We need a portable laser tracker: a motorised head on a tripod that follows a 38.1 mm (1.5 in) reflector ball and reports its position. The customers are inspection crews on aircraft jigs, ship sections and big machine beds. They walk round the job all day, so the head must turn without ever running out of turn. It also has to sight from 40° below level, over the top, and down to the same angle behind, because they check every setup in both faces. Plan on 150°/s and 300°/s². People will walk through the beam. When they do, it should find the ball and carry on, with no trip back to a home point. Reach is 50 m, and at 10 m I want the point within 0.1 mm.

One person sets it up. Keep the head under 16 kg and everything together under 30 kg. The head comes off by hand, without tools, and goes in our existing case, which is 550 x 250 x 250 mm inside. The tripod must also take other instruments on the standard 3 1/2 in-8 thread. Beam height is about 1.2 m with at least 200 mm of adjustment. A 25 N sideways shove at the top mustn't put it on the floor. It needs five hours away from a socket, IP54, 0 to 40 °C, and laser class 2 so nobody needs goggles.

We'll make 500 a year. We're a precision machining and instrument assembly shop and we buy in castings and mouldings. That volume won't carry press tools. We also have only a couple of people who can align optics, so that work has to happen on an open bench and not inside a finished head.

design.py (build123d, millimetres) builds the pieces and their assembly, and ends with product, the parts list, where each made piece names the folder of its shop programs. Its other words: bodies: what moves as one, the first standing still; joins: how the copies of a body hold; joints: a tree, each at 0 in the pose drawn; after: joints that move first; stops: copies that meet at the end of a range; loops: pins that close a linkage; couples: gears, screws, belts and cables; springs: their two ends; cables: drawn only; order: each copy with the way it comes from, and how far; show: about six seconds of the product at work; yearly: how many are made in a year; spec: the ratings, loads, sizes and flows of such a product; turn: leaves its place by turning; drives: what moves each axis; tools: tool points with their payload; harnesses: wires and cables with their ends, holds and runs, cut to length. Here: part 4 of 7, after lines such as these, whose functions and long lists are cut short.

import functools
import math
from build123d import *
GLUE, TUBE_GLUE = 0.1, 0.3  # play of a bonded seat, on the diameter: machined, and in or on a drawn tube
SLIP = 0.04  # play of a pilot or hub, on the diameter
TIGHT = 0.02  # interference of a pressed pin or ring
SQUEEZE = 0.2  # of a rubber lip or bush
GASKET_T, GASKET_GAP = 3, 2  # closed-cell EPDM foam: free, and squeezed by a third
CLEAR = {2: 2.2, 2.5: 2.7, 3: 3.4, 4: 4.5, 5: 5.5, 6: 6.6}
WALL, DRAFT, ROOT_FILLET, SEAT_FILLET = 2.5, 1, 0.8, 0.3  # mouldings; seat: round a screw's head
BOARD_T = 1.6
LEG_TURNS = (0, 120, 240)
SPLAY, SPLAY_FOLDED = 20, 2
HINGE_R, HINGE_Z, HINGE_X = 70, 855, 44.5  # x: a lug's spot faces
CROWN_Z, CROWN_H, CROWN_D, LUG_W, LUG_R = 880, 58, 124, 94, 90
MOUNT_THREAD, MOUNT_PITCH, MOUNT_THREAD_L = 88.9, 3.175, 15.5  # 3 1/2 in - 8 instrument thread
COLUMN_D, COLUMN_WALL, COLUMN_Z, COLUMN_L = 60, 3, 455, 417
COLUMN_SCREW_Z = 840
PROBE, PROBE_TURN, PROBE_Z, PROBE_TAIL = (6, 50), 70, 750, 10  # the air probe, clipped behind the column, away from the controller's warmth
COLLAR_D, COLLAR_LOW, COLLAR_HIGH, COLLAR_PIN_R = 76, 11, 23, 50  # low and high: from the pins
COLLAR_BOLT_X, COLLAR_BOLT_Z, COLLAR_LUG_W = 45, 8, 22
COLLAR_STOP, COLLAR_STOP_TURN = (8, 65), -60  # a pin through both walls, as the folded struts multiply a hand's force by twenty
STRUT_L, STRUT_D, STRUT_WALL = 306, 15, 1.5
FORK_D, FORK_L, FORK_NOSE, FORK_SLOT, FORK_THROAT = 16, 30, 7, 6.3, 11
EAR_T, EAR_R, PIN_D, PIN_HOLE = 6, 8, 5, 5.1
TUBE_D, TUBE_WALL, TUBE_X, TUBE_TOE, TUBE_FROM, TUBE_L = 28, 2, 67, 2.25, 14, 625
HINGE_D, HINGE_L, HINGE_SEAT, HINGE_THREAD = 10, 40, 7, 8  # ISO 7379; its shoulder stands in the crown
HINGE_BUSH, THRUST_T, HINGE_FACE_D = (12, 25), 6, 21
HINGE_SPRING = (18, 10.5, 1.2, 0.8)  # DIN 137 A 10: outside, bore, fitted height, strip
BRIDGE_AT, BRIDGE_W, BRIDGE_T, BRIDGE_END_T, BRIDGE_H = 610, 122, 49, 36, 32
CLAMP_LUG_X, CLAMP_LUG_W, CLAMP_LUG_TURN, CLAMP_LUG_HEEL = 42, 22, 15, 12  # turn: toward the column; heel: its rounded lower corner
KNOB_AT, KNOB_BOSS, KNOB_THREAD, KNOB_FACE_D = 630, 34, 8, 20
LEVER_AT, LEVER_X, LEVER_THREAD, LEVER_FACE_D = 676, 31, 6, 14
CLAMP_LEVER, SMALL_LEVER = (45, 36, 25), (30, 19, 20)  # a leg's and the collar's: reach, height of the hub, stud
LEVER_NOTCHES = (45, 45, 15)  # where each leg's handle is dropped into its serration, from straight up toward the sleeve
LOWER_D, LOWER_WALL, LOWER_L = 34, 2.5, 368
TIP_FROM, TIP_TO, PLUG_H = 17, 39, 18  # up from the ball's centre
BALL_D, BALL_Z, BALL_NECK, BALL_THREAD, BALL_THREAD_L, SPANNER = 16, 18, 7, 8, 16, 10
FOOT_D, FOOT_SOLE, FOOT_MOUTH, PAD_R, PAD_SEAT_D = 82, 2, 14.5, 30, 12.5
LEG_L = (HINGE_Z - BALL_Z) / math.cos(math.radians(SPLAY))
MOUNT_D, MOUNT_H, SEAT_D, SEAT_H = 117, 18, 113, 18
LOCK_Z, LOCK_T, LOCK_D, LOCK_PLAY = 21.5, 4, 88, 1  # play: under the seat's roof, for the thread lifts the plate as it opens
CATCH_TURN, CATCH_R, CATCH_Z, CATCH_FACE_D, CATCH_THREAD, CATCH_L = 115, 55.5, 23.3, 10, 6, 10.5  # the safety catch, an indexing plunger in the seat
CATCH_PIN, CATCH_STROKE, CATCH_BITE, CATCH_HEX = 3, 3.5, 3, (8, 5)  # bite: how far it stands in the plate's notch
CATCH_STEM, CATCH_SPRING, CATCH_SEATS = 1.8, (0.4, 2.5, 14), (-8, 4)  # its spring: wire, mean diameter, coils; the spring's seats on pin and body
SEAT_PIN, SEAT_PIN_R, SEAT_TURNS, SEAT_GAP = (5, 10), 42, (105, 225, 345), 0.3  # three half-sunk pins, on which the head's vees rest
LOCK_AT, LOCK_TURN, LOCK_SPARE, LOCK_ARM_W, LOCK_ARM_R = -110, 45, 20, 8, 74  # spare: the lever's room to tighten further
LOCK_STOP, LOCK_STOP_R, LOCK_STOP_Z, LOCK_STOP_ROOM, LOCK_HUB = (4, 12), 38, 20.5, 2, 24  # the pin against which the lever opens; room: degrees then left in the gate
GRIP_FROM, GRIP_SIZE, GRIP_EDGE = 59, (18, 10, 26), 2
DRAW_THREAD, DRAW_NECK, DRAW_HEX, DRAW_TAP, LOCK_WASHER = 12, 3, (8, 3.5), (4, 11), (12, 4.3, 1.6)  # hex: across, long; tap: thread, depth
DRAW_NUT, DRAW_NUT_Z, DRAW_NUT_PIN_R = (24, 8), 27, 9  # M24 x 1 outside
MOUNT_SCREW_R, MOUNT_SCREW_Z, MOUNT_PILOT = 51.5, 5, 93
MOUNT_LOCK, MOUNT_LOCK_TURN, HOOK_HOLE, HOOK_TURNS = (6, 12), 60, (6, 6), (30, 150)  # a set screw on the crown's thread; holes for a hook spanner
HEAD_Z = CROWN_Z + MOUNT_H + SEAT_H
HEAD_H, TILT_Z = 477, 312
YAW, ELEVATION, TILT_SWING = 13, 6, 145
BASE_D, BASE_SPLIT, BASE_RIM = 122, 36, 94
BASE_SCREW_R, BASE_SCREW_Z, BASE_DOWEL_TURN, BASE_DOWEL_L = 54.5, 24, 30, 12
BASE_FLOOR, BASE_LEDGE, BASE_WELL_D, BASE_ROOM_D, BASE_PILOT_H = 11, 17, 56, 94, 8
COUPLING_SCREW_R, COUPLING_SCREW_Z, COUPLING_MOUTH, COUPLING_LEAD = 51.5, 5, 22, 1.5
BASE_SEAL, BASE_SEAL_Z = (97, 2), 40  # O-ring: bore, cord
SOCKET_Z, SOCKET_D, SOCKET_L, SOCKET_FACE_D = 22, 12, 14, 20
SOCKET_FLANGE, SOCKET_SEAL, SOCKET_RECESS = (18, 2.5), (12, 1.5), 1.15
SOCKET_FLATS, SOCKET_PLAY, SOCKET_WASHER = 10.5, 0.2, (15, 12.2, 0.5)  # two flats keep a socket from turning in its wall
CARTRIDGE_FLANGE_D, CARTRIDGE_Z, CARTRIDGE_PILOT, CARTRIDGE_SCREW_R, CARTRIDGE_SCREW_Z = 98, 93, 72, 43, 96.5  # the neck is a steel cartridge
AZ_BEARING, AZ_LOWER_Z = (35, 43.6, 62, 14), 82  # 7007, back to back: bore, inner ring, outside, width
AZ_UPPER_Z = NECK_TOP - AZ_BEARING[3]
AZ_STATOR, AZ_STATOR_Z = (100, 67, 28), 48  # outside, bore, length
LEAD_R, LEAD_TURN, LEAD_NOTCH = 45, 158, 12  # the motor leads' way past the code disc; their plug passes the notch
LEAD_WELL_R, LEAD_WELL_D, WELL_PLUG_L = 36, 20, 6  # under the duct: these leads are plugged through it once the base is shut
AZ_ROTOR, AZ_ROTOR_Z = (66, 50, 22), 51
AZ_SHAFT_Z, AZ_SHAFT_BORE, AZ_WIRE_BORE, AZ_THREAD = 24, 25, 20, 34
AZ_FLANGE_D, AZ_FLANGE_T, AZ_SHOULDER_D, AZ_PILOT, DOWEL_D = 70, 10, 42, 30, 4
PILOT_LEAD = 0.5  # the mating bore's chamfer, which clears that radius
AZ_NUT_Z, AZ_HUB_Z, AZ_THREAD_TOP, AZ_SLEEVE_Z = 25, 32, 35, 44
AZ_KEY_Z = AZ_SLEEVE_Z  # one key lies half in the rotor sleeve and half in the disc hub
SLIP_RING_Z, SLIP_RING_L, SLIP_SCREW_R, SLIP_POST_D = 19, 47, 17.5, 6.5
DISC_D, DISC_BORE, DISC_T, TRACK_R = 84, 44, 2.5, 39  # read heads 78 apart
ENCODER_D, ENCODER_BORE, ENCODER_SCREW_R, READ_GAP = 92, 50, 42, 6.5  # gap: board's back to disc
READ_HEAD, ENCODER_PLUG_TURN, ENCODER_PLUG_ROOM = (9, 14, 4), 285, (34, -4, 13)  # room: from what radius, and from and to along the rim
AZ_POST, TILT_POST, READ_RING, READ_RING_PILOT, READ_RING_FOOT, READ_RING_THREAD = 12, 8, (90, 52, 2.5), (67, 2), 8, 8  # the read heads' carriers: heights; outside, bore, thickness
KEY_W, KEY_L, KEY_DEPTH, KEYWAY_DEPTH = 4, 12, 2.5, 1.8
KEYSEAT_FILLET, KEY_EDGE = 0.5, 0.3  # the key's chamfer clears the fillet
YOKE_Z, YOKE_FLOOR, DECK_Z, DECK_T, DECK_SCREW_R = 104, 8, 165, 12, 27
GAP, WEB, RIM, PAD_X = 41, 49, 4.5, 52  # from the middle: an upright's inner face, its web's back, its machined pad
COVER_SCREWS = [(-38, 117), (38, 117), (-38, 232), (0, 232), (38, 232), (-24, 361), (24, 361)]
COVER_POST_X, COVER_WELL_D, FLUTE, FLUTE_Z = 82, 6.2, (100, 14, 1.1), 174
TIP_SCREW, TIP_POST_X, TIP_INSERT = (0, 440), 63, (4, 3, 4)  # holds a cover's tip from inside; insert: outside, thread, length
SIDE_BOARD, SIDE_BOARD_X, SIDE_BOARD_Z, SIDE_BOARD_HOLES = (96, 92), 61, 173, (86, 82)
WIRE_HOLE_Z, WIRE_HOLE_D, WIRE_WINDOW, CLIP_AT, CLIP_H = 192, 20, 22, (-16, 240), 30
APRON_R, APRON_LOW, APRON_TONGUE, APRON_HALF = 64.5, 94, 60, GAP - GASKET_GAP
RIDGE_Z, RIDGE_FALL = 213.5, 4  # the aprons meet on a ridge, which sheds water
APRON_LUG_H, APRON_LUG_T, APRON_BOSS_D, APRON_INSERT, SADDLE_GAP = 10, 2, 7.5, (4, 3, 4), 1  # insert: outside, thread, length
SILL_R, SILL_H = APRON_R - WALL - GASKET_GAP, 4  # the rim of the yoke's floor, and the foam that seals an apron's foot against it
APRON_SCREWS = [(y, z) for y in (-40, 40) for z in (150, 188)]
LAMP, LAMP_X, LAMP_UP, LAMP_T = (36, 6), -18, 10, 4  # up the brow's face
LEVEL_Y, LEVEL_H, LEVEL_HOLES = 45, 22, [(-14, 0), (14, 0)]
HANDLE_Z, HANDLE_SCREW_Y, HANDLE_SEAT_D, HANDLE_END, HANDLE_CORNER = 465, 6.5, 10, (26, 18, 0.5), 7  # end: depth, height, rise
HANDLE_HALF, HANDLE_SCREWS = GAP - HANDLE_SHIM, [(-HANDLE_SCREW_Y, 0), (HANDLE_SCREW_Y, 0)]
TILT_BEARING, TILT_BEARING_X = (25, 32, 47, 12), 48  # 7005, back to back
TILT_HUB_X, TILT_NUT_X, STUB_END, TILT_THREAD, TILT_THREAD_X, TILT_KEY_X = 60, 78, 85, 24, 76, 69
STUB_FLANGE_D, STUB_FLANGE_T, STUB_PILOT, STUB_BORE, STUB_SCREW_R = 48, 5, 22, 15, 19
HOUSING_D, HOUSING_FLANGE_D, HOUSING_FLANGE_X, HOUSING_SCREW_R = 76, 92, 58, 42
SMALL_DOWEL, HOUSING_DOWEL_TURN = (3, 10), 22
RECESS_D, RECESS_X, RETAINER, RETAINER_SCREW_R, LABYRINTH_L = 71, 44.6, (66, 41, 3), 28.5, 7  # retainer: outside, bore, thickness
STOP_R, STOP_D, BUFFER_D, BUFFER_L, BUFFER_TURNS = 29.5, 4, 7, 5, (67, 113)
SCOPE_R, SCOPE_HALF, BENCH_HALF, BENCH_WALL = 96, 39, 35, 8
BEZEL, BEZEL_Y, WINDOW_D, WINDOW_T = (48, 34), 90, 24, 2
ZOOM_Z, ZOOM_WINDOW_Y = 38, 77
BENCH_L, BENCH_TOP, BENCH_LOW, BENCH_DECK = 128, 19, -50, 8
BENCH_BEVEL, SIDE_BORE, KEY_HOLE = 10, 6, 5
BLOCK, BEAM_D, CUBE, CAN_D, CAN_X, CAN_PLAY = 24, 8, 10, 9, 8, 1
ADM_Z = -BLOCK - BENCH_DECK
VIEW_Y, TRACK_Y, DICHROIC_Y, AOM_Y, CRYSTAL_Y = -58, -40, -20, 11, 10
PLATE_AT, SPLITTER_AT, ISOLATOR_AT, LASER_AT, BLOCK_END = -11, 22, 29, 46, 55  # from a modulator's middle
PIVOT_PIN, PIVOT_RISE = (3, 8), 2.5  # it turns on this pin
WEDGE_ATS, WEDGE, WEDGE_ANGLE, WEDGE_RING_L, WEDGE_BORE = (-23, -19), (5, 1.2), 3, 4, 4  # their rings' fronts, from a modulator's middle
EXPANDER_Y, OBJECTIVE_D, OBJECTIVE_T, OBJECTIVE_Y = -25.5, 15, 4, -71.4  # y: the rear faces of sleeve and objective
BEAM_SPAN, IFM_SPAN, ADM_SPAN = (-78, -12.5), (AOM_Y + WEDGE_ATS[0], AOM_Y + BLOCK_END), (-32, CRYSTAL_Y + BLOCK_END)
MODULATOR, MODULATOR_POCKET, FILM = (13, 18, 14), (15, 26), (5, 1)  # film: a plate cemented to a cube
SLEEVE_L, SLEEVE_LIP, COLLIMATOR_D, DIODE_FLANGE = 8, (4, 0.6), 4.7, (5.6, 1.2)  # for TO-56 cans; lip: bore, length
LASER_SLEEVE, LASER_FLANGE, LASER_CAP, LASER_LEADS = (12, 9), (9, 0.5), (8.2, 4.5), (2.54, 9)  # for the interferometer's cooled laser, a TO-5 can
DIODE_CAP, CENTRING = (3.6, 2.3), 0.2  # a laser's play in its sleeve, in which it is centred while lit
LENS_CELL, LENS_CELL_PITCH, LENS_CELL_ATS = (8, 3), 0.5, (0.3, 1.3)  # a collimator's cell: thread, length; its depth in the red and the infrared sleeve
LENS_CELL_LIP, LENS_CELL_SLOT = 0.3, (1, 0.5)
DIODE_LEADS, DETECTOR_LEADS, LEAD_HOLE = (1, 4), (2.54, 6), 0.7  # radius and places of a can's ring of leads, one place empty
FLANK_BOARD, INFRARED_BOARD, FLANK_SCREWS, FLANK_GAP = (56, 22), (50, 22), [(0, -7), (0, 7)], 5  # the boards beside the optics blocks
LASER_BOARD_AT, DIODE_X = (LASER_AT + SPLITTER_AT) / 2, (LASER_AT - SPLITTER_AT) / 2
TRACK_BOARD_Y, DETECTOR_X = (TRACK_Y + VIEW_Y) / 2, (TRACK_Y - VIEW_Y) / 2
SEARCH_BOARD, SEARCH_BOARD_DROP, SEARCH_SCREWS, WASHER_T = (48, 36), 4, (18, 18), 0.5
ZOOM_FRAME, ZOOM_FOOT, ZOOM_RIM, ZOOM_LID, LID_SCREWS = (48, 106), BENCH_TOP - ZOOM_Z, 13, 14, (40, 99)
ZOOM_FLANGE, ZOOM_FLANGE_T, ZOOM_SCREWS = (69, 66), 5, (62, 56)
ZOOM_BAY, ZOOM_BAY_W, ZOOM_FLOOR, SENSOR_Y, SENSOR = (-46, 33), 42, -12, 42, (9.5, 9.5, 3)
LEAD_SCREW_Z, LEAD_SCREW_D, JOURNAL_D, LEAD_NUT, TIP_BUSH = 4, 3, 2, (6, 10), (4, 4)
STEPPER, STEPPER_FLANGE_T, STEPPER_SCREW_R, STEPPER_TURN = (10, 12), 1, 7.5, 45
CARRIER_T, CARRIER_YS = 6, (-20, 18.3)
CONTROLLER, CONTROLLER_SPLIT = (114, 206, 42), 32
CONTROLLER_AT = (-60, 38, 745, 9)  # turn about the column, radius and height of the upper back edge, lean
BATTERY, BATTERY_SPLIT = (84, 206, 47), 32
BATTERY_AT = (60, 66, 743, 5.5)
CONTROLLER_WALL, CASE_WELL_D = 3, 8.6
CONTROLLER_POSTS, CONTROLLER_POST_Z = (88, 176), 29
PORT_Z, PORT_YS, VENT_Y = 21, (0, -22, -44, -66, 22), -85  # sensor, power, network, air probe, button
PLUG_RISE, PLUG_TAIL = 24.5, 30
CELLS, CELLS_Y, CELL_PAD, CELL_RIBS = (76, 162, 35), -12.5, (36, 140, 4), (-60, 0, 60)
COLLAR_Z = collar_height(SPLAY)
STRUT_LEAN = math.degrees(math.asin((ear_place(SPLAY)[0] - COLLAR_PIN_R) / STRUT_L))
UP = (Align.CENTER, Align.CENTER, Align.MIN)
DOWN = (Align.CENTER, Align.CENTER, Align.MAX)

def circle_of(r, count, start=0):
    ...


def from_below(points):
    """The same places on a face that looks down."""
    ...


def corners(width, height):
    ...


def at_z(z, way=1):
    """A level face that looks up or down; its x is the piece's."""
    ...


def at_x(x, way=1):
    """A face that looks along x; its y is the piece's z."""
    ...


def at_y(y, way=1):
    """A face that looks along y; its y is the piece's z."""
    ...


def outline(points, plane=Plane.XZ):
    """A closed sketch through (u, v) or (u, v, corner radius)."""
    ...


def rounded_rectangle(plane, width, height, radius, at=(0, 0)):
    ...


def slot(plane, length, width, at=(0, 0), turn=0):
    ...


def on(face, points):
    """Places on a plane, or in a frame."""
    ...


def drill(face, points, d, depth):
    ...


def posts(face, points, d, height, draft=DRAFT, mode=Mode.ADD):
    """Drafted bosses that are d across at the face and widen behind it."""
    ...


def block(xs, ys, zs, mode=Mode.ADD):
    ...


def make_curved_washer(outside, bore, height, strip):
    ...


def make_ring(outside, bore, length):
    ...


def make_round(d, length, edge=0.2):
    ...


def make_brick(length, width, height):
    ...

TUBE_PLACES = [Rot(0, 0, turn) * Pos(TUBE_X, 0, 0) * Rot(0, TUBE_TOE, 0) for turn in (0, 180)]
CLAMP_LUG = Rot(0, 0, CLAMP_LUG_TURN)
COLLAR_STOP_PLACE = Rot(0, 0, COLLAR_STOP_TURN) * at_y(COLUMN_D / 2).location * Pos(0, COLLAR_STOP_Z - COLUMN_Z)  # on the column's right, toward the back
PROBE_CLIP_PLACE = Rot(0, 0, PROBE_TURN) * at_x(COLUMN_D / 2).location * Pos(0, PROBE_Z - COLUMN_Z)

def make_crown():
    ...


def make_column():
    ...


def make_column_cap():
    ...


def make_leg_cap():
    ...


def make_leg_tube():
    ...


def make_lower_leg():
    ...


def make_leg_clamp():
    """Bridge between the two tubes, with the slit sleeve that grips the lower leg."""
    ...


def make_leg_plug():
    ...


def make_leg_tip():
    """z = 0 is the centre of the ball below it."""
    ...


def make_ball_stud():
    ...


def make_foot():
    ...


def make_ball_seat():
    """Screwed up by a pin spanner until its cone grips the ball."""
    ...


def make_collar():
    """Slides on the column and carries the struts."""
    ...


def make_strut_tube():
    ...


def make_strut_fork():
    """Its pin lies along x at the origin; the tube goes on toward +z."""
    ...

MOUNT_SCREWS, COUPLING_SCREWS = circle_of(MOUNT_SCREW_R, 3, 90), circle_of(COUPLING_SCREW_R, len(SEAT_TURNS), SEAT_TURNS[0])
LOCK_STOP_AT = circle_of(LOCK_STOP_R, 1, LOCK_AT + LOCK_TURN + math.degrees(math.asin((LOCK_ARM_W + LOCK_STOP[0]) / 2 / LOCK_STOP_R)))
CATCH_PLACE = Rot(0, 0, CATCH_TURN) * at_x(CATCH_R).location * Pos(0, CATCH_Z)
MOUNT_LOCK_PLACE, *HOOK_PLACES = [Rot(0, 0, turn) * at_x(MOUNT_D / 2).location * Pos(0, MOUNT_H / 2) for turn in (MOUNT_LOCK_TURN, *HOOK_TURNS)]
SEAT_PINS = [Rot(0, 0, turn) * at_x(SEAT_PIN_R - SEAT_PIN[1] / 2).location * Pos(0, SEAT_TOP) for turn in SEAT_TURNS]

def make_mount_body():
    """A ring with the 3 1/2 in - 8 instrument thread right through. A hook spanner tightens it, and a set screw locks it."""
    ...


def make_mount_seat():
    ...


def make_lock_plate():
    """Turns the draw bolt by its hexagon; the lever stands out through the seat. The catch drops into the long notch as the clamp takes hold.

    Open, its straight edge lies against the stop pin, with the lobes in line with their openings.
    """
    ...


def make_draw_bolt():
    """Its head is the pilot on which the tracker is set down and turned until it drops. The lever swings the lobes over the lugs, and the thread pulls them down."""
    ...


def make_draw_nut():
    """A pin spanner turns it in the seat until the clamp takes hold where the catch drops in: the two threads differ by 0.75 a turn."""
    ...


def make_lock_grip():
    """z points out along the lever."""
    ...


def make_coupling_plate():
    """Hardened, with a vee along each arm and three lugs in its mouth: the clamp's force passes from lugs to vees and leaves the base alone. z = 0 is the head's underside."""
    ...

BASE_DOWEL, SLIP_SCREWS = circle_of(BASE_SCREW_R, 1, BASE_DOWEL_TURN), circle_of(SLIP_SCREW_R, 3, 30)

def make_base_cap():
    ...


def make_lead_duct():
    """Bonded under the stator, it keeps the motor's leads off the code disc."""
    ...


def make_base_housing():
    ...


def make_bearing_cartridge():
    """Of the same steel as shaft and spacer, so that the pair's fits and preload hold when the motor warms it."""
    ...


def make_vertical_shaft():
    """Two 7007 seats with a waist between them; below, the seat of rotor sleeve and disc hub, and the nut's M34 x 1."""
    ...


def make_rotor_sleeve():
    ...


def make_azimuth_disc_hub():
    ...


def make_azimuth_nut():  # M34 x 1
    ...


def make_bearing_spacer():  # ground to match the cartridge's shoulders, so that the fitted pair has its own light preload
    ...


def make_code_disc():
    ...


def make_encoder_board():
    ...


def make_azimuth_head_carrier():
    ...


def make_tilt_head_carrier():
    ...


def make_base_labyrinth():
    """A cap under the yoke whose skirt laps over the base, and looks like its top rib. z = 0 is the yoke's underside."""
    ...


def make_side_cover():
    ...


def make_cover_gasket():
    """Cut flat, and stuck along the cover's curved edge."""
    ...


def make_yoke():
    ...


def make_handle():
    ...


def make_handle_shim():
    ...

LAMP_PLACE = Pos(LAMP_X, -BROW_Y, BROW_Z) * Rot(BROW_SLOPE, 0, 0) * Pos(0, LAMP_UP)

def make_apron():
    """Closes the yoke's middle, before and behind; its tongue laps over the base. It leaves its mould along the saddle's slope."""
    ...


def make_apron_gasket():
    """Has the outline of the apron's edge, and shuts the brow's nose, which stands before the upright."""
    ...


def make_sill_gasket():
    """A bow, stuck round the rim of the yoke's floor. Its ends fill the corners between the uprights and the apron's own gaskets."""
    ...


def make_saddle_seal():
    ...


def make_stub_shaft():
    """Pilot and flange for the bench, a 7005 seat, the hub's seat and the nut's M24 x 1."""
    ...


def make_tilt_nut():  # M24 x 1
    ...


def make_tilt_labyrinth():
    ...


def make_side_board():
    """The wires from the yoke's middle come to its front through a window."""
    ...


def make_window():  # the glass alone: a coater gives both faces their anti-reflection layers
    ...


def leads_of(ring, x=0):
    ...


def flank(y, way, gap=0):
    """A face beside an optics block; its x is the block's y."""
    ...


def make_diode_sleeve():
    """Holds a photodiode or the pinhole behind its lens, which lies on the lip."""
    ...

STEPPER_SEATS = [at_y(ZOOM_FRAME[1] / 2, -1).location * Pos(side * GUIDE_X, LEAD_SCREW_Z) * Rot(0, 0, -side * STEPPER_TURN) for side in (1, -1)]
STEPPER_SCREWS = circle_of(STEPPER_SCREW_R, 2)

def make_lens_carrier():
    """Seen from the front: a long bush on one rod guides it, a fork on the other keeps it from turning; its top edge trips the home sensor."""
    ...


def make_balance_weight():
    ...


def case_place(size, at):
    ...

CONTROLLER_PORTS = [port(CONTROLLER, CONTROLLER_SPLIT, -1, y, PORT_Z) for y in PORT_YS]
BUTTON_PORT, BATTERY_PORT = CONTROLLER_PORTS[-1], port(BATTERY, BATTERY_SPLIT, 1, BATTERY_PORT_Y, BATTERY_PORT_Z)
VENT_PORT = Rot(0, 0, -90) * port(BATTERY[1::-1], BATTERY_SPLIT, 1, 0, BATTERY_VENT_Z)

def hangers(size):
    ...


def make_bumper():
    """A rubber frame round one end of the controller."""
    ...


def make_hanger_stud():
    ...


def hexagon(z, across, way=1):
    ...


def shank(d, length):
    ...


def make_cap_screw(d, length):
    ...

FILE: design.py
def make_button_screw(d, length):
    with BuildPart() as screw:
        revolve(outline(shank(d, length) + [(d / 2, 0), (0.95 * d, 0), (0.95 * d, 0.12 * d), (0.45 * d, 0.55 * d), (0, 0.55 * d)]))
        extrude(hexagon(0.55 * d, 2), -0.35 * d, mode=Mode.SUBTRACT)
    return screw.part


@functools.cache
def make_tapping_screw(length):
    with BuildPart() as screw:
        revolve(outline([(0, -length), (0.3, -length), (1.45, 2.3 - length), (1.45, 0), (2.75, 0), (2.75, 1.4), (1.8, 2.4), (0, 2.4)]))
        with Locations(Pos(0, 0, 2.4), Pos(0, 0, 2.4) * Rot(0, 0, 90)):
            Box(3, 0.7, 1.3, align=DOWN, mode=Mode.SUBTRACT)
    return screw.part


def make_set_screw(d, length):
    with BuildPart() as screw:
        revolve(outline(shank(d, length) + [(d / 2, 0), (0, 0)]))
        extrude(hexagon(0, d / 2), -d / 2, mode=Mode.SUBTRACT)
    return screw.part


def make_screw_plug():
    with BuildPart() as plug:
        revolve(outline(shank(LEAD_WELL_D, WELL_PLUG_L) + [(LEAD_WELL_D / 2, 0), (0, 0)]))
        extrude(hexagon(0, 8), 2 - WELL_PLUG_L, mode=Mode.SUBTRACT)
    return plug.part


def make_catch_body():
    """z = 0 is its shoulder; the pin's collar runs in the chamber."""
    low, high = CATCH_SEATS
    with BuildPart() as body:
        revolve(outline(shank(CATCH_THREAD, CATCH_L) + [(CATCH_THREAD / 2, 0), (0, 0)]))
        extrude(hexagon(0, CATCH_HEX[0]), CATCH_HEX[1])
        Hole((CATCH_STEM + SLIP) / 2)
        drill(at_z(high), [(0, 0)], CATCH_PIN + SLIP, CATCH_L + high)
        drill(at_z(low + CATCH_STROKE), [(0, 0)], CATCH_PIN + 1.2, CATCH_STROKE + 1.2)
    return body.part


def make_catch_pin():
    r, stem, tip, knob, seat = CATCH_PIN / 2, CATCH_STEM / 2, LOCK_D / 2 - CATCH_BITE - CATCH_R, CATCH_HEX[1], CATCH_SEATS[0]
    collar = [(r, seat - 1), (r + 0.5, seat - 1), (r + 0.5, seat), (stem, seat)]
    with BuildPart() as pin:
        revolve(outline(shank(CATCH_PIN, -tip) + collar + [(stem, knob), (4, knob), (4, knob + 4, 1), (7, knob + 6, 0.5), (7, knob + 9, 1.5), (0, knob + 9)]))
    return pin.part


def make_catch_spring():
    (wire, mean, coils), (low, high) = CATCH_SPRING, CATCH_SEATS
    with BuildPart() as spring:
        with BuildLine():
            path = Helix((high - low - wire) / coils, high - low - wire, mean / 2, (0, 0, low + wire / 2))
        with BuildSketch(Plane(path @ 0, z_dir=path % 0)):
            Circle(wire / 2)
        sweep(is_frenet=True)
    return spring.part


def make_foot_pad():
    with BuildPart() as pad:
        Cylinder(6, 3, align=DOWN)
        fillet(pad.edges().sort_by(Axis.Z)[0], 0.8)
    return pad.part


def make_hinge_bolt():
    r = (HINGE_D - SLIP) / 2
    with BuildPart() as bolt:
        revolve(outline(shank(8, 13) + [(4, 0), (r, 0), (r, HINGE_L), (8, HINGE_L), (8, HINGE_L + 7, 1), (0, HINGE_L + 7)]))
        extrude(hexagon(HINGE_L + 7, 5), -4, mode=Mode.SUBTRACT)
    return bolt.part


def make_nut(d, across, height):
    with BuildPart() as nut:
        extrude(hexagon(0, across), height)
        Hole(d / 2)
    return nut.part


def make_insert(outside, d, length):
    with BuildPart() as insert:
        Cylinder(outside / 2, length, align=DOWN)
        Hole(d / 2)
    return insert.part


def make_clip(bore, half):
    """What it holds runs along y."""
    with BuildPart() as clip:
        extrude(hexagon(0, 7), CLIP_H - half)
        Cylinder(1.5, 4, align=DOWN)
        block((-half, half), (-3, 3), (CLIP_H - half, CLIP_H + half))
        drill(at_y(3), [(0, CLIP_H)], bore, 6)
        block((-0.3, 0.3), (-3, 3), (CLIP_H, CLIP_H + half), Mode.SUBTRACT)
    return clip.part


def make_grommet(hole, wall, bore):
    r = hole / 2
    with BuildPart() as grommet:
        revolve(outline([(bore / 2, -1.5, 1), (r + 2, -1.5, 1), (r + 2, 0), (r, 0), (r, wall), (r + 2, wall), (r + 2, wall + 1.5, 1), (bore / 2, wall + 1.5, 1)]))
    return grommet.part


def make_clamp_lever(reach, hub, stud):
    """Its arm points along y, and leans away from the work; the hub stands it clear of the clamp."""
    with BuildPart() as lever:
        revolve(outline(shank(6, stud) + [(3, 0), (5.5, 0), (5.5, hub - 15), (7, hub - 14), (7, hub, 3), (0, hub)]))
        loft([rounded_rectangle(at_y(y), width, height, 2.4, (0, z)) for y, width, height, z in ((2, 10, 9, hub - 7), (reach, 9, 6, hub - 7 + reach * 0.32))])
    return lever.part


def make_lock_knob():
    """z = 0 is the tip of its screw."""
    with BuildPart() as knob:
        with BuildSketch(at_z(25)) as star:
            Circle(17.5)
            with PolarLocations(21, 5):
                Circle(7, mode=Mode.SUBTRACT)
            fillet(star.vertices(), 3)
        extrude(amount=16)
        fillet(knob.edges().filter_by(Plane.XY), 2.5)
        revolve(outline([(0, 0), (3, 0), (4, 1), (4, 18), (10, 18), (12, 25), (0, 25)]))
    return knob.part


def ball_row(bearing, play=0.0, mode=Mode.ADD):
    bore, inner, outside, width = bearing
    with Locations((0, 0, width / 2)):
        Torus((bore + outside) / 4, (bore + outside) / 4 - inner / 2 + 1.3 + play, mode=mode)


def make_outer_ring(bearing):
    """With the bearing's balls and shields."""
    _, inner, outside, width = bearing
    r, lip, rim = inner / 2 + 0.1, outside / 2 - (inner - bearing[0]) / 2, outside / 2
    with BuildPart() as ring:
        revolve(outline([(r, 0.3), (lip, 0.3), (lip, 0), (rim, 0), (rim, width), (lip, width), (lip, width - 0.3), (r, width - 0.3)]))
        ball_row(bearing)
    return ring.part


def make_inner_ring(bearing):
    with BuildPart() as ring:
        add(make_ring(bearing[1], bearing[0], bearing[3]))
        chamfer(ring.edges().filter_by(GeomType.CIRCLE).group_by(SortBy.RADIUS)[0], PILOT_LEAD)
        ball_row(bearing, TIGHT, Mode.SUBTRACT)
    return ring.part


def make_stator(outside, bore, length):
    """The lamination stack between its potted winding heads."""
    with BuildPart() as stator:
        revolve(outline([(bore / 2 + 2, 0, 1.5), (outside / 2, 0), (outside / 2, length), (bore / 2 + 2, length, 1.5), (bore / 2 + 2, length - 3), (bore / 2, length - 3), (bore / 2, 3), (bore / 2 + 2, 3)]))
    return stator.part


def make_key():
    with BuildPart() as key:
        extrude(slot(Plane.YZ, KEY_L, KEY_W, turn=90), KEY_W)
        chamfer(key.edges().filter_by(Plane.YZ), KEY_EDGE)
    return key.part


def make_slip_ring_grommet():
    """Slit, to go round the rotor's leads. It is bonded on the rotor, and enters the shaft's mouth with it."""
    with BuildPart() as bush:
        add(make_ring(AZ_SHAFT_BORE + 0.6, 8 + GLUE, 8))
        chamfer(bush.edges().filter_by(GeomType.CIRCLE).group_by(SortBy.RADIUS)[-1], 1)
        block((0, AZ_SHAFT_BORE), (-0.1, 0.1), (0, 8), Mode.SUBTRACT)
    return bush.part


def make_slip_ring():
    with BuildPart() as capsule:
        revolve(outline([(0, 0), (22, 0), (22, 2.5), (11, 2.5), (11, SLIP_RING_L), (0, SLIP_RING_L)]))
        drill(at_z(2.5), SLIP_SCREWS, CLEAR[3], 2.5)
        drill(at_z(SLIP_RING_L), [(0, 0)], 8.1, 20)
    return capsule.part

def make_level():
    with BuildPart() as level:
        extrude(rounded_rectangle(Plane.XY, 36, 20, 3), 4)
        Cylinder(10, LEVEL_H, align=UP)
        drill(at_z(4), LEVEL_HOLES, CLEAR[3], 4)
    return level.part


def make_panel_unit(window, radius, flange, depth, wall=WALL):
    """A display or lamp: its face fills the window, its flange lies behind the wall."""
    with BuildPart() as unit:
        extrude(rounded_rectangle(Plane.XY, window[0] - 0.3, window[1] - 0.3, radius), -wall)
        extrude(rounded_rectangle(at_z(-wall), window[0] + 2 * flange, window[1] + 2 * flange, radius), -depth)
    return unit.part


def make_lens(d, edge, top, bottom=0.0):
    """Its faces bulge by "top" and "bottom" inside a flat rim."""
    clear = 0.4 * d
    with BuildPart() as lens:
        with BuildSketch(Plane.XZ):
            with BuildLine():
                Polyline((clear, 0), (d / 2, 0), (d / 2, edge), (clear, edge))
                Line((0, -bottom), (0, edge + top))
                for rim, crown in ((0, -bottom), (edge, edge + top)):
                    TangentArc((0, crown), (clear, rim), tangent=(1, 0)) if crown != rim else Line((0, crown), (clear, rim))
            make_face()
        revolve()
    return lens.part


def make_wedge():
    d, thickness = WEDGE
    with BuildPart() as wedge:
        Cylinder(d / 2, 2 * thickness, align=UP)
        split(bisect_by=Plane(Pos(0, 0, thickness) * Rot(-WEDGE_ANGLE, 0, 0)), keep=Keep.BOTTOM)
    return wedge.part


def make_can(flange, cap, leads):
    """A diode's or detector's can under z = 0, with its leads above."""
    with BuildPart() as can:
        Cylinder(flange[0] / 2, flange[1], align=DOWN)
        Cylinder(cap[0] / 2, flange[1] + cap[1], align=DOWN)
        with Locations(*leads_of(leads)):
            Cylinder(0.225, 3.5, align=UP)
    return can.part


def make_pinhole():
    """A foil in the middle of its mount."""
    r, height = DIODE_FLANGE[0] / 2, DIODE_FLANGE[1]
    with BuildPart() as mount:
        revolve(outline([(1.5, 0), (r, 0), (r, height), (1.5, height), (0.2, height / 2 + 0.1), (0.2, height / 2 - 0.1)]))
    return mount.part


def make_stepper():
    """Its pilot and its screw point along z."""
    with BuildPart() as motor:
        Cylinder(STEPPER[0] / 2, STEPPER[1], align=DOWN)
        Cylinder(LEAD_NUT[0] / 2, 1.5, align=UP)
        extrude(slot(Plane.XY, 2 * STEPPER_SCREW_R + 4.5, 4.5), -STEPPER_FLANGE_T)
        drill(Plane.XY, STEPPER_SCREWS, CLEAR[2], STEPPER_FLANGE_T)
        drill(at_z(1.5), [(0, 0)], JOURNAL_D + SLIP, STEPPER[1])
    return motor.part


def make_lead_screw():
    r, journal, wall = LEAD_SCREW_D / 2, JOURNAL_D / 2, ZOOM_FRAME[1] / 2 - ZOOM_BAY[0]
    with BuildPart() as screw:
        revolve(outline([(0, 2 - STEPPER[1]), (journal, 2 - STEPPER[1]), (journal, 1.6), (r, 1.6), (r, wall - 0.1), (journal, wall - 0.1), (journal, wall + TIP_BUSH[1]), (0, wall + TIP_BUSH[1])]))
    return screw.part


def make_modulator(pivot=False):
    """The beam passes along y."""
    with BuildPart() as modulator:
        Box(*MODULATOR, align=UP)
        drill(at_y(MODULATOR[1] / 2), [(0, CUBE / 2)], 3, MODULATOR[1])
        if pivot:
            drill(at_z(0, -1), [(0, 0)], PIVOT_PIN[0] + SLIP, PIVOT_RISE + 0.5)
    return modulator.part


def make_lead_bush():
    r, wall = SIDE_BORE / 2 + SQUEEZE / 2, (BLOCK - MODULATOR_POCKET[0]) / 2
    with BuildPart() as bush:
        revolve(outline([(0.75, -wall), (r, -wall, 0.5), (r, 0), (r + 1, 0), (r + 1, 1, 0.5), (0.75, 1, 0.5)]))
    return bush.part


def make_fold_prism():
    with BuildPart() as prism:
        extrude(outline([(-CUBE / 2, 0), (CUBE / 2, 0), (-CUBE / 2, CUBE)], Plane.YZ), CUBE / 2, both=True)
    return prism.part


def make_o_ring(bore, cord):
    with BuildPart() as ring:
        Torus((bore + cord) / 2, cord / 2)
    return ring.part


def panel_body(length=SOCKET_L):
    """Profile of an M12 x 1 body and its flange, which is recessed for an O-ring."""
    r, (flange, height) = SOCKET_D / 2, SOCKET_FLANGE
    return [(0, -length), (r, -length), (r, SOCKET_RECESS), (r + 2, SOCKET_RECESS), (r + 2, 0), (flange / 2, 0), (flange / 2, height - 0.5), (flange / 2 - 0.5, height)]


def plug_nose():
    return [(0, -7.5), (4.5, -7.5), (4.5, SOCKET_FLANGE[1]), (6, SOCKET_FLANGE[1])]


def make_socket():
    with BuildPart() as socket:
        revolve(outline(panel_body() + [(4.5, SOCKET_FLANGE[1]), (4.5, -8), (0, -8)]))
        for side in (-1, 1):
            block(sorted((side * SOCKET_FLATS / 2, side * SOCKET_D)), (-SOCKET_D, SOCKET_D), (-SOCKET_L, 0), Mode.SUBTRACT)
    return socket.part


def make_elbow_plug():
    """Stands in its socket's frame; the cable leaves toward -y."""
    with BuildPart() as plug:
        revolve(outline(plug_nose() + [(6, 18), (0, 18)]))
        extrude(rounded_rectangle(at_z(18), 13, 13, 2), 13)
        posts(at_y(-PLUG_TAIL, -1), [(0, PLUG_RISE)], 8, PLUG_TAIL - 6, 4)
    return plug.part


def make_power_button():
    with BuildPart() as button:
        revolve(outline(panel_body() + [(4.5, SOCKET_FLANGE[1]), (4.5, 4, 1), (0, 4)]))
    return button.part


def make_vent():
    with BuildPart() as vent:
        revolve(outline(panel_body(8) + [(7, SOCKET_FLANGE[1]), (7, 4.5, 1.5), (0, 4.5)]))
    return vent.part


def make_cell_pack():
    with BuildPart() as pack:
        extrude(rounded_rectangle(Plane.XZ, CELLS[0], CELLS[2], 3, (0, CELLS[2] / 2)), CELLS[1] / 2, both=True)
    return pack.part


# ======== Places
LEGS = [Rot(0, 0, turn) * Pos(0, -HINGE_R, HINGE_Z) * Rot(-SPLAY, 0, 0) for turn in LEG_TURNS]
HINGES = [leg * at_x(way * HINGE_X, way).location for leg in LEGS for way in (1, -1)]
BALLS = [leg * Pos(0, 0, -LEG_L) for leg in LEGS]
FEET = [Pos(ball.position) * Pos(0, 0, -BALL_Z) * Rot(0, 0, turn) for ball, turn in zip(BALLS, LEG_TURNS)]
LEVERS = [leg * CLAMP_LUG * Pos(LEVER_X, -CLAMP_LUG_W / 2, -LEVER_AT) * Rot(90, 0, notch) for leg, notch in zip(LEGS, LEVER_NOTCHES)]
KNOBS = [leg * Pos(0, LOWER_D / 2, -KNOB_AT) * Rot(-90, 0, 0) for leg in LEGS]
STRUTS = [Rot(0, 0, turn) * Pos(0, -COLLAR_PIN_R, COLLAR_Z) * Rot(-STRUT_LEAN, 0, 0) for turn in LEG_TURNS]
COLLAR_LEVER = Pos(COLLAR_BOLT_X, -COLLAR_LUG_W / 2, COLLAR_Z + COLLAR_BOLT_Z) * Rot(90, 0, 180)
COLUMN_SCREWS = [Rot(0, 0, turn) * Pos(0, COLUMN_D / 2 + 30, COLUMN_SCREW_Z) * Rot(-90, 0, 0) for turn in LEG_TURNS]
MOUNT = Pos(0, 0, CROWN_Z)
GRIP = MOUNT * Rot(0, 0, LOCK_AT) * Pos(0, 0, LOCK_Z + LOCK_T / 2) * at_x(GRIP_FROM).location
UNDER_LOCK = MOUNT * Pos(0, 0, LOCK_Z - LOCK_WASHER[2])
CATCH = MOUNT * CATCH_PLACE
BASE = Pos(0, 0, HEAD_Z)
LEADS = BASE * Rot(0, 0, LEAD_TURN)
YOKE = BASE * Rot(0, 0, YAW)
SIDES = [YOKE, YOKE * Rot(0, 0, 180)]  # right or front, then left or rear
SCOPE = YOKE * Pos(0, 0, TILT_Z) * Rot(-ELEVATION, 0, 0)
STUBS = [SCOPE * Rot(0, 0, turn) * Rot(0, 90, 0) for turn in (0, 180)]
MOTOR_SIDE, ENCODER_SIDE = AXLES = [side * Pos(0, 0, TILT_Z) * Rot(0, 90, 0) for side in SIDES]
BUFFERS = [MOTOR_SIDE * Rot(0, 0, turn) * Pos(STOP_R, 0, RECESS_X - BUFFER_L) for turn in BUFFER_TURNS]
AZ_ENCODER, TILT_ENCODER = ENCODERS = [BASE * Pos(0, 0, BASE_LEDGE + AZ_POST) * Rot(0, 0, 45), ENCODER_SIDE * Pos(0, 0, HOUSING_FLANGE_X + TILT_POST)]
SIDE_BOARDS = [side * at_x(SIDE_BOARD_X).location * Pos(0, SIDE_BOARD_Z) for side in SIDES]
CLIPS = [side * at_x(WEB).location * Pos(*CLIP_AT) for side in SIDES]
COVER_SEATS = [place for side in SIDES for place in on(side * at_x(COVER_POST_X + WALL).location, COVER_SCREWS)]
TIP_SEATS = [side * at_x(GAP, -1).location * Pos(*TIP_SCREW) for side in SIDES]
FRONT = SCOPE * at_y(-BEZEL_Y, -1).location
ADM = SCOPE * Pos(0, 0, ADM_Z)
METERS = [(SCOPE * Pos(0, AOM_Y, 0), 1), (ADM * Pos(0, CRYSTAL_Y, 0), -1)]  # interferometer and distance meter: modulator's middle, board's side
LASER_BOARDS = [meter * flank(LASER_BOARD_AT, side, FLANK_GAP) for meter, side in METERS]
LASERS, DETECTORS = [[board * Pos(x, 0, CAN_X + SLEEVE_L - BLOCK / 2 - FLANK_GAP) for board in LASER_BOARDS] for x in (DIODE_X, -DIODE_X)]  # the backs of their cans and sleeves
LENS_CELLS = [place * Pos(0, 0, at - LASER_SLEEVE[1]) for place, at in zip(LASERS, LENS_CELL_ATS)]
COLLIMATORS = [place for cell, back in zip(LENS_CELLS, DETECTORS) for place in (cell * Pos(0, 0, LENS_CELL_LIP), back * Pos(0, 0, SLEEVE_LIP[1] - SLEEVE_L))]
FOLDS = [meter * Pos(0, LASER_AT - GLUE / 2) * at_x(-side * (CUBE + GLUE) / 2, side).location * Rot(0, 0, 90 * side) for meter, side in METERS]  # each is pressed to its nest's far wall while the bond sets
EXPANDER = SCOPE * at_y(EXPANDER_Y, -1).location
WEDGES = [meter * at_y(at).location for meter, _ in METERS for at in WEDGE_ATS]
TRACKER = SCOPE * flank(TRACK_BOARD_Y, 1, FLANK_GAP)
SEARCHER = SCOPE * at_y(BEAM_SPAN[0] - WASHER_T, -1).location
ZOOM = SCOPE * Pos(0, 0, ZOOM_Z)
BARREL = ZOOM * at_y(-ZOOM_FRAME[1] / 2, -1).location
CARRIERS = [ZOOM * at_y(y, way).location for y, way in zip(CARRIER_YS, (-1, 1))]
STEPPERS = [ZOOM * seat for seat in STEPPER_SEATS]
ON_FLANGE = ZOOM * Pos(0, 0, ZOOM_FOOT + ZOOM_FLANGE_T)
UNDER_BENCH = SCOPE * at_z(BENCH_LOW, -1).location
BOX, PACK = case_place(CONTROLLER, CONTROLLER_AT), case_place(BATTERY, BATTERY_AT)
HANGERS = [place * Rot(180, 0, 0) for case, size in ((BOX, CONTROLLER), (PACK, BATTERY)) for place in on(case, hangers(size))]
CASE_SCREWS = on(BOX * at_z(CONTROLLER_POST_Z - WALL, -1).location, corners(*CONTROLLER_POSTS))
PORTS = [BOX * place for place in (*CONTROLLER_PORTS, Pos(0, VENT_Y) * Rot(180, 0, 0))]
HEAD_PORT = BASE * at_y(BASE_D / 2 - 1).location * Pos(0, SOCKET_Z)
PLUGS = [HEAD_PORT, PORTS[0], PORTS[1], PACK * BATTERY_PORT, PORTS[3]]
BATTERY_VENT = PACK * VENT_PORT
SOCKET_BACKS = [place * Pos(0, 0, -wall - SOCKET_WASHER[2]) for place, wall in [*[(place, CONTROLLER_WALL) for place in PORTS[:4]], (PACK * BATTERY_PORT, WALL)]]
NUT_SEATS = [*SOCKET_BACKS[:4], *[place * Pos(0, 0, -CONTROLLER_WALL) for place in PORTS[4:]], SOCKET_BACKS[4], BATTERY_VENT * Pos(0, 0, -WALL)]
PROBE_CLIP = Pos(0, 0, COLUMN_Z) * PROBE_CLIP_PLACE
AIR_PROBE = PROBE_CLIP * Pos(0, -PROBE_TAIL, CLIP_H) * Rot(-90, 0, 0)


def along_y(frame, y, way=1):
    return frame * at_y(y, way).location


def beside(y, x):
    """A place in a side bore on the bench's deck; it looks outward."""
    return SCOPE * Pos(0, y, 0) * at_x(x, math.copysign(1, x)).location


if __name__ == "__main__":
    leg_cap, leg_clamp, leg_plug, leg_tip, ball_stud, foot, ball_seat = make_leg_cap(), make_leg_clamp(), make_leg_plug(), make_leg_tip(), make_ball_stud(), make_foot(), make_ball_seat()
    leg_tube, lower_leg, strut_tube, strut_fork, hinge_bolt = make_leg_tube(), make_lower_leg(), make_strut_tube(), make_strut_fork(), make_hinge_bolt()
    clamp_lever, lock_knob, hanger_stud, bumper = make_clamp_lever(*CLAMP_LEVER), make_lock_knob(), make_hanger_stud(), make_bumper()
    side_cover, cover_gasket, apron, stub_shaft, tilt_labyrinth, tilt_nut = make_side_cover(), make_cover_gasket(), make_apron(), make_stub_shaft(), make_tilt_labyrinth(), make_tilt_nut()
    apron_gasket, code_disc, encoder_board, window, balance_weight, key = make_apron_gasket(), make_code_disc(), make_encoder_board(), make_window(), make_balance_weight(), make_key()
    socket, elbow_plug, cube, fold_prism, diode = make_socket(), make_elbow_plug(), make_brick(CUBE, CUBE, CUBE), make_fold_prism(), make_can(DIODE_FLANGE, DIODE_CAP, DIODE_LEADS)
    dowel, diode_sleeve, lens_carrier, stepper, lead_screw = make_round(*SMALL_DOWEL, 0.3), make_diode_sleeve(), make_lens_carrier(), make_stepper(), make_lead_screw()
    assembly = Compound(children=[
        MOUNT * make_crown(),  # Crown-1
        Pos(0, 0, COLUMN_Z) * make_column(),  # Column-1
        Pos(0, 0, COLUMN_Z) * make_column_cap(),  # Column cap-1
        *[place * make_set_screw(8, 30) for place in COLUMN_SCREWS],  # Column screw
        Pos(0, 0, COLUMN_Z) * COLLAR_STOP_PLACE * Pos(0, 0, 0.5 - COLUMN_D) * make_round(*COLLAR_STOP, 0.8),  # Collar stop pin-1
        Pos(0, 0, COLLAR_Z) * make_collar(),  # Collar-1
        COLLAR_LEVER * make_clamp_lever(*SMALL_LEVER),  # Collar lever-1
        *[leg * tube * leg_cap for leg in LEGS for tube in TUBE_PLACES],  # Leg cap
        *[leg * tube * Pos(0, 0, -TUBE_FROM - TUBE_L) * leg_tube for leg in LEGS for tube in TUBE_PLACES],  # Leg tube
        *[place * make_ring(20, HINGE_D + 0.2, THRUST_T) for place in HINGES],  # Thrust washer
        *[place * Pos(0, 0, THRUST_T + 0.4) * make_ring(HINGE_BUSH[0] + 2 * TIGHT, HINGE_D + SLIP, HINGE_BUSH[1]) for place in HINGES],  # Hinge bush
        *[place * Pos(0, 0, HINGE_L - HINGE_SEAT - HINGE_SPRING[2]) * make_curved_washer(*HINGE_SPRING) for place in HINGES],  # Hinge spring
        *[place * Pos(0, 0, -HINGE_SEAT) * hinge_bolt for place in HINGES],  # Hinge bolt
        *[leg * Pos(0, 0, -BRIDGE_AT) * leg_clamp for leg in LEGS],  # Leg clamp
        *[place * clamp_lever for place in LEVERS],  # Clamp lever
        *[place * lock_knob for place in KNOBS],  # Lock knob
        *[ball * Pos(0, 0, TIP_TO) * lower_leg for ball in BALLS],  # Lower leg
        *[ball * Pos(0, 0, TIP_TO + LOWER_L) * leg_plug for ball in BALLS],  # Leg plug
        *[ball * leg_tip for ball in BALLS],  # Leg tip
        *[ball * ball_stud for ball in BALLS],  # Ball stud
        *[place * foot for place in FEET],  # Foot
        *[place * ball_seat for place in FEET],  # Ball seat
        *[place * Pos(x, y, 3) * make_foot_pad() for place in FEET for x, y in circle_of(PAD_R, 3, 90)],  # Foot pad
        *[strut * Pos(0, 0, FORK_L - STRUT_L) * strut_tube for strut in STRUTS],  # Strut tube
        *[strut * end * strut_fork for strut in STRUTS for end in (Rot(180, 0, 0), Pos(0, 0, -STRUT_L))],  # Strut fork
        *[strut * Pos(-7, 0, z) * Rot(0, 90, 0) * make_round(PIN_D, 14, 0.4) for strut in STRUTS for z in (0, -STRUT_L)],  # Strut pin
        MOUNT * make_mount_body(),  # Mount body-1
        MOUNT * make_mount_seat(),  # Mount seat-1
        MOUNT * Pos(*LOCK_STOP_AT[0], LOCK_STOP_Z) * make_round(*LOCK_STOP, 0.4),  # Lock stop pin-1
        MOUNT * Pos(0, 0, LOCK_Z) * make_lock_plate(),  # Lock plate-1
        GRIP * make_lock_grip(),  # Lock grip-1
        CATCH * make_catch_body(),  # Catch body-1
        CATCH * make_catch_pin(),  # Catch pin-1
        CATCH * make_catch_spring(),  # Catch spring-1
        MOUNT * make_draw_bolt(),  # Draw bolt-1
        MOUNT * Pos(0, 0, DRAW_NUT_Z) * make_draw_nut(),  # Draw nut-1
        UNDER_LOCK * make_ring(*LOCK_WASHER),  # Lock plate washer-1
        UNDER_LOCK * Rot(180, 0, 0) * make_cap_screw(4, 10),  # Lock screw-1
        *[MOUNT * place * make_round(*SEAT_PIN, 0.4) for place in SEAT_PINS],  # Seat pin
        MOUNT * MOUNT_LOCK_PLACE * Pos(0, 0, (MOUNT_THREAD - MOUNT_D) / 2 + MOUNT_LOCK[1]) * make_set_screw(*MOUNT_LOCK),  # Mount lock screw-1
        *[place * make_cap_screw(4, 20) for place in on(MOUNT * at_z(MOUNT_SCREW_Z, -1).location, from_below(MOUNT_SCREWS))],  # Mount screw
        BASE * make_base_housing(),  # Base housing-1
        BASE * make_bearing_cartridge(),  # Bearing cartridge-1
        *[place * make_cap_screw(4, 10) for place in on(BASE * Pos(0, 0, CARTRIDGE_SCREW_Z), circle_of(CARTRIDGE_SCREW_R, 6))],  # Cartridge screw
        BASE * Pos(*BASE_DOWEL[0], BASE_SPLIT - BASE_DOWEL_L / 2) * make_round(DOWEL_D, BASE_DOWEL_L, 0.4),  # Base dowel-1
        BASE * make_base_cap(),  # Base cap-1
        BASE * Pos(0, 0, BASE_SEAL_Z) * make_o_ring(*BASE_SEAL),  # Base seal-1
        LEADS * Pos(LEAD_R, 0, 0) * make_lead_duct(),  # Lead duct-1
        LEADS * Pos(LEAD_WELL_R, 0, 0.5) * Rot(180, 0, 0) * make_screw_plug(),  # Well plug-1
        *[place * make_cap_screw(4, 20) for place in on(BASE * at_z(BASE_SCREW_Z, -1).location, circle_of(BASE_SCREW_R, 6))],  # Base screw
        BASE * make_coupling_plate(),  # Coupling plate-1
        *[place * make_cap_screw(4, 12) for place in on(BASE * at_z(COUPLING_SCREW_Z, -1).location, from_below(COUPLING_SCREWS))],  # Coupling screw
        HEAD_PORT * socket,  # Head socket-1
        *[BASE * Pos(0, 0, z) * make_outer_ring(AZ_BEARING) for z in (AZ_UPPER_Z, AZ_LOWER_Z)],  # Azimuth bearing outer
        *[YOKE * Pos(0, 0, z) * make_inner_ring(AZ_BEARING) for z in (AZ_UPPER_Z, AZ_LOWER_Z)],  # Azimuth bearing inner
        YOKE * make_vertical_shaft(),  # Vertical shaft-1
        YOKE * Pos(0, 0, AZ_LOWER_Z + AZ_BEARING[3]) * make_bearing_spacer(),  # Bearing spacer-1
        YOKE * Pos(AZ_BEARING[0] / 2 - KEY_DEPTH, 0, AZ_KEY_Z) * key,  # Key-1
        *[axle * Pos(TILT_BEARING[0] / 2 - KEY_DEPTH, 0, TILT_KEY_X) * key for axle in STUBS],  # Key
        YOKE * make_rotor_sleeve(),  # Rotor sleeve-1
        BASE * Pos(0, 0, AZ_STATOR_Z) * make_stator(*AZ_STATOR),  # Azimuth motor stator-1
        YOKE * Pos(0, 0, AZ_ROTOR_Z) * make_ring(*AZ_ROTOR),  # Azimuth motor rotor-1
        YOKE * make_azimuth_disc_hub(),  # Azimuth disc hub-1
        YOKE * Pos(0, 0, AZ_NUT_Z) * make_azimuth_nut(),  # Azimuth nut-1
        YOKE * at_x(AZ_THREAD / 2 + 6).location * Pos(0, (AZ_NUT_Z + AZ_HUB_Z) / 2) * make_set_screw(3, 6),  # Nut lock screw-1
        *[place * encoder_board for place in ENCODERS],  # Encoder board
        *[place * Pos(0, 0, READ_GAP) * code_disc for place in ENCODERS],  # Code disc
        *[place * Rot(0, 0, 45 + 90 * k) * Pos(TRACK_R, 0, BOARD_T) * make_brick(*READ_HEAD) for place in ENCODERS for k in range(4)],  # Read head
        AZ_ENCODER * make_azimuth_head_carrier(),  # Azimuth head carrier-1
        TILT_ENCODER * make_tilt_head_carrier(),  # Tilt head carrier-1
        *[place * make_cap_screw(3, 20) for place in on(AZ_ENCODER * Pos(0, 0, BOARD_T), circle_of(ENCODER_SCREW_R, 4))],  # Azimuth encoder screw
        *[place * make_cap_screw(3, 14) for place in on(TILT_ENCODER * Pos(0, 0, BOARD_T), circle_of(ENCODER_SCREW_R, 4))],  # Tilt encoder screw
        BASE * Pos(0, 0, SLIP_RING_Z) * make_slip_ring(),  # Slip ring case-1
        YOKE * Pos(0, 0, SLIP_RING_Z + SLIP_RING_L - 20) * make_round(8, 30),  # Slip ring rotor-1
        YOKE * Pos(0, 0, SLIP_RING_Z + SLIP_RING_L + 2) * make_slip_ring_grommet(),  # Slip ring grommet-1
        *[place * make_button_screw(3, 8) for place in on(BASE * Pos(0, 0, SLIP_RING_Z + 2.5), SLIP_SCREWS)],  # Slip ring screw
        YOKE * make_yoke(),  # Yoke-1
        YOKE * Pos(0, 0, YOKE_Z) * make_base_labyrinth(),  # Base labyrinth-1

        *[place * make_cap_screw(5, 20) for place in on(YOKE * Pos(0, 0, DECK_Z + DECK_T), circle_of(DECK_SCREW_R, 6, 30))],  # Deck screw
        YOKE * Pos(DECK_SCREW_R, 0, DECK_Z - 8) * make_round(DOWEL_D, 16, 0.4),  # Deck dowel-1
        YOKE * Pos(0, LEVEL_Y, DECK_Z + DECK_T) * make_level(),  # Level sensor-1
        *[place * make_cap_screw(3, 10) for place in on(YOKE * Pos(0, LEVEL_Y, DECK_Z + DECK_T + 4), LEVEL_HOLES)],  # Level screw
        *[side * apron for side in SIDES],  # Apron
        *[side * LAMP_PLACE * make_panel_unit(LAMP, 1, 0.8, LAMP_T) for side in SIDES],  # Status lamp
        *[place * make_cap_screw(3, 12) for side in SIDES for place in on(side * at_x(WEB).location, APRON_SCREWS)],  # Apron screw
        *[side * Pos(0, y, z) * at_x(way * GAP, way).location * make_insert(*APRON_INSERT) for side in SIDES for way in (1, -1) for y, z in APRON_SCREWS[:2]],  # Apron insert
        *[side * Pos(way * (APRON_HALF + GASKET_T / 2), 0, 0) * at_x(0).location * apron_gasket for side in SIDES for way in (1, -1)],  # Apron gasket
        *[side * Pos(0, 0, YOKE_Z + (YOKE_FLOOR - SILL_H) / 2) * make_sill_gasket() for side in SIDES],  # Sill gasket
        YOKE * at_x(0).location * Pos(0, RIDGE_Z) * make_saddle_seal(),  # Saddle seal-1
        *[side * at_x(GAP).location * Pos(0, WIRE_HOLE_Z) * make_grommet(WIRE_HOLE_D, WEB - GAP, WIRE_HOLE_D - 3) for side in SIDES],  # Grommet
        YOKE * Pos(0, 0, HANDLE_Z) * make_handle(),  # Handle-1
        *[side * at_x(HANDLE_HALF).location * Pos(0, HANDLE_Z) * make_handle_shim() for side in SIDES],  # Handle shim
        *[side * at_x(WEB).location * Pos(y, HANDLE_Z) * make_cap_screw(5, 20) for side in SIDES for y in (-HANDLE_SCREW_Y, HANDLE_SCREW_Y)],  # Handle screw
        *[side * side_cover for side in SIDES],  # Side cover
        *[side * cover_gasket for side in SIDES],  # Cover gasket
        *[place * make_ring(5.5, 3.1, WASHER_T) for place in COVER_SEATS + TIP_SEATS],  # Cover washer
        *[place * Pos(0, 0, WASHER_T) * make_cap_screw(3, 10) for place in COVER_SEATS],  # Cover screw
        *[side * at_x(TIP_POST_X, -1).location * Pos(*TIP_SCREW) * make_insert(*TIP_INSERT) for side in SIDES],  # Cover insert
        *[place * Pos(0, 0, WASHER_T) * make_button_screw(3, 30) for place in TIP_SEATS],  # Cover tip screw
        *[place * make_clip(2.7, 4) for place in CLIPS],  # Wire clip
        SIDE_BOARDS[0] * make_side_board(),  # Drive board-1
        SIDE_BOARDS[1] * make_side_board(),  # Processor board-1
        *[place * make_cap_screw(3, 8) for board in SIDE_BOARDS for place in on(board * Pos(0, 0, BOARD_T), corners(*SIDE_BOARD_HOLES))],  # Board screw
        *[axle * stub_shaft for axle in STUBS],  # Stub shaft
        *[place * make_cap_screw(4, 12) for axle in STUBS for place in on(axle * Pos(0, 0, BENCH_HALF + STUB_FLANGE_T), circle_of(STUB_SCREW_R, 4, 45))],  # Stub screw
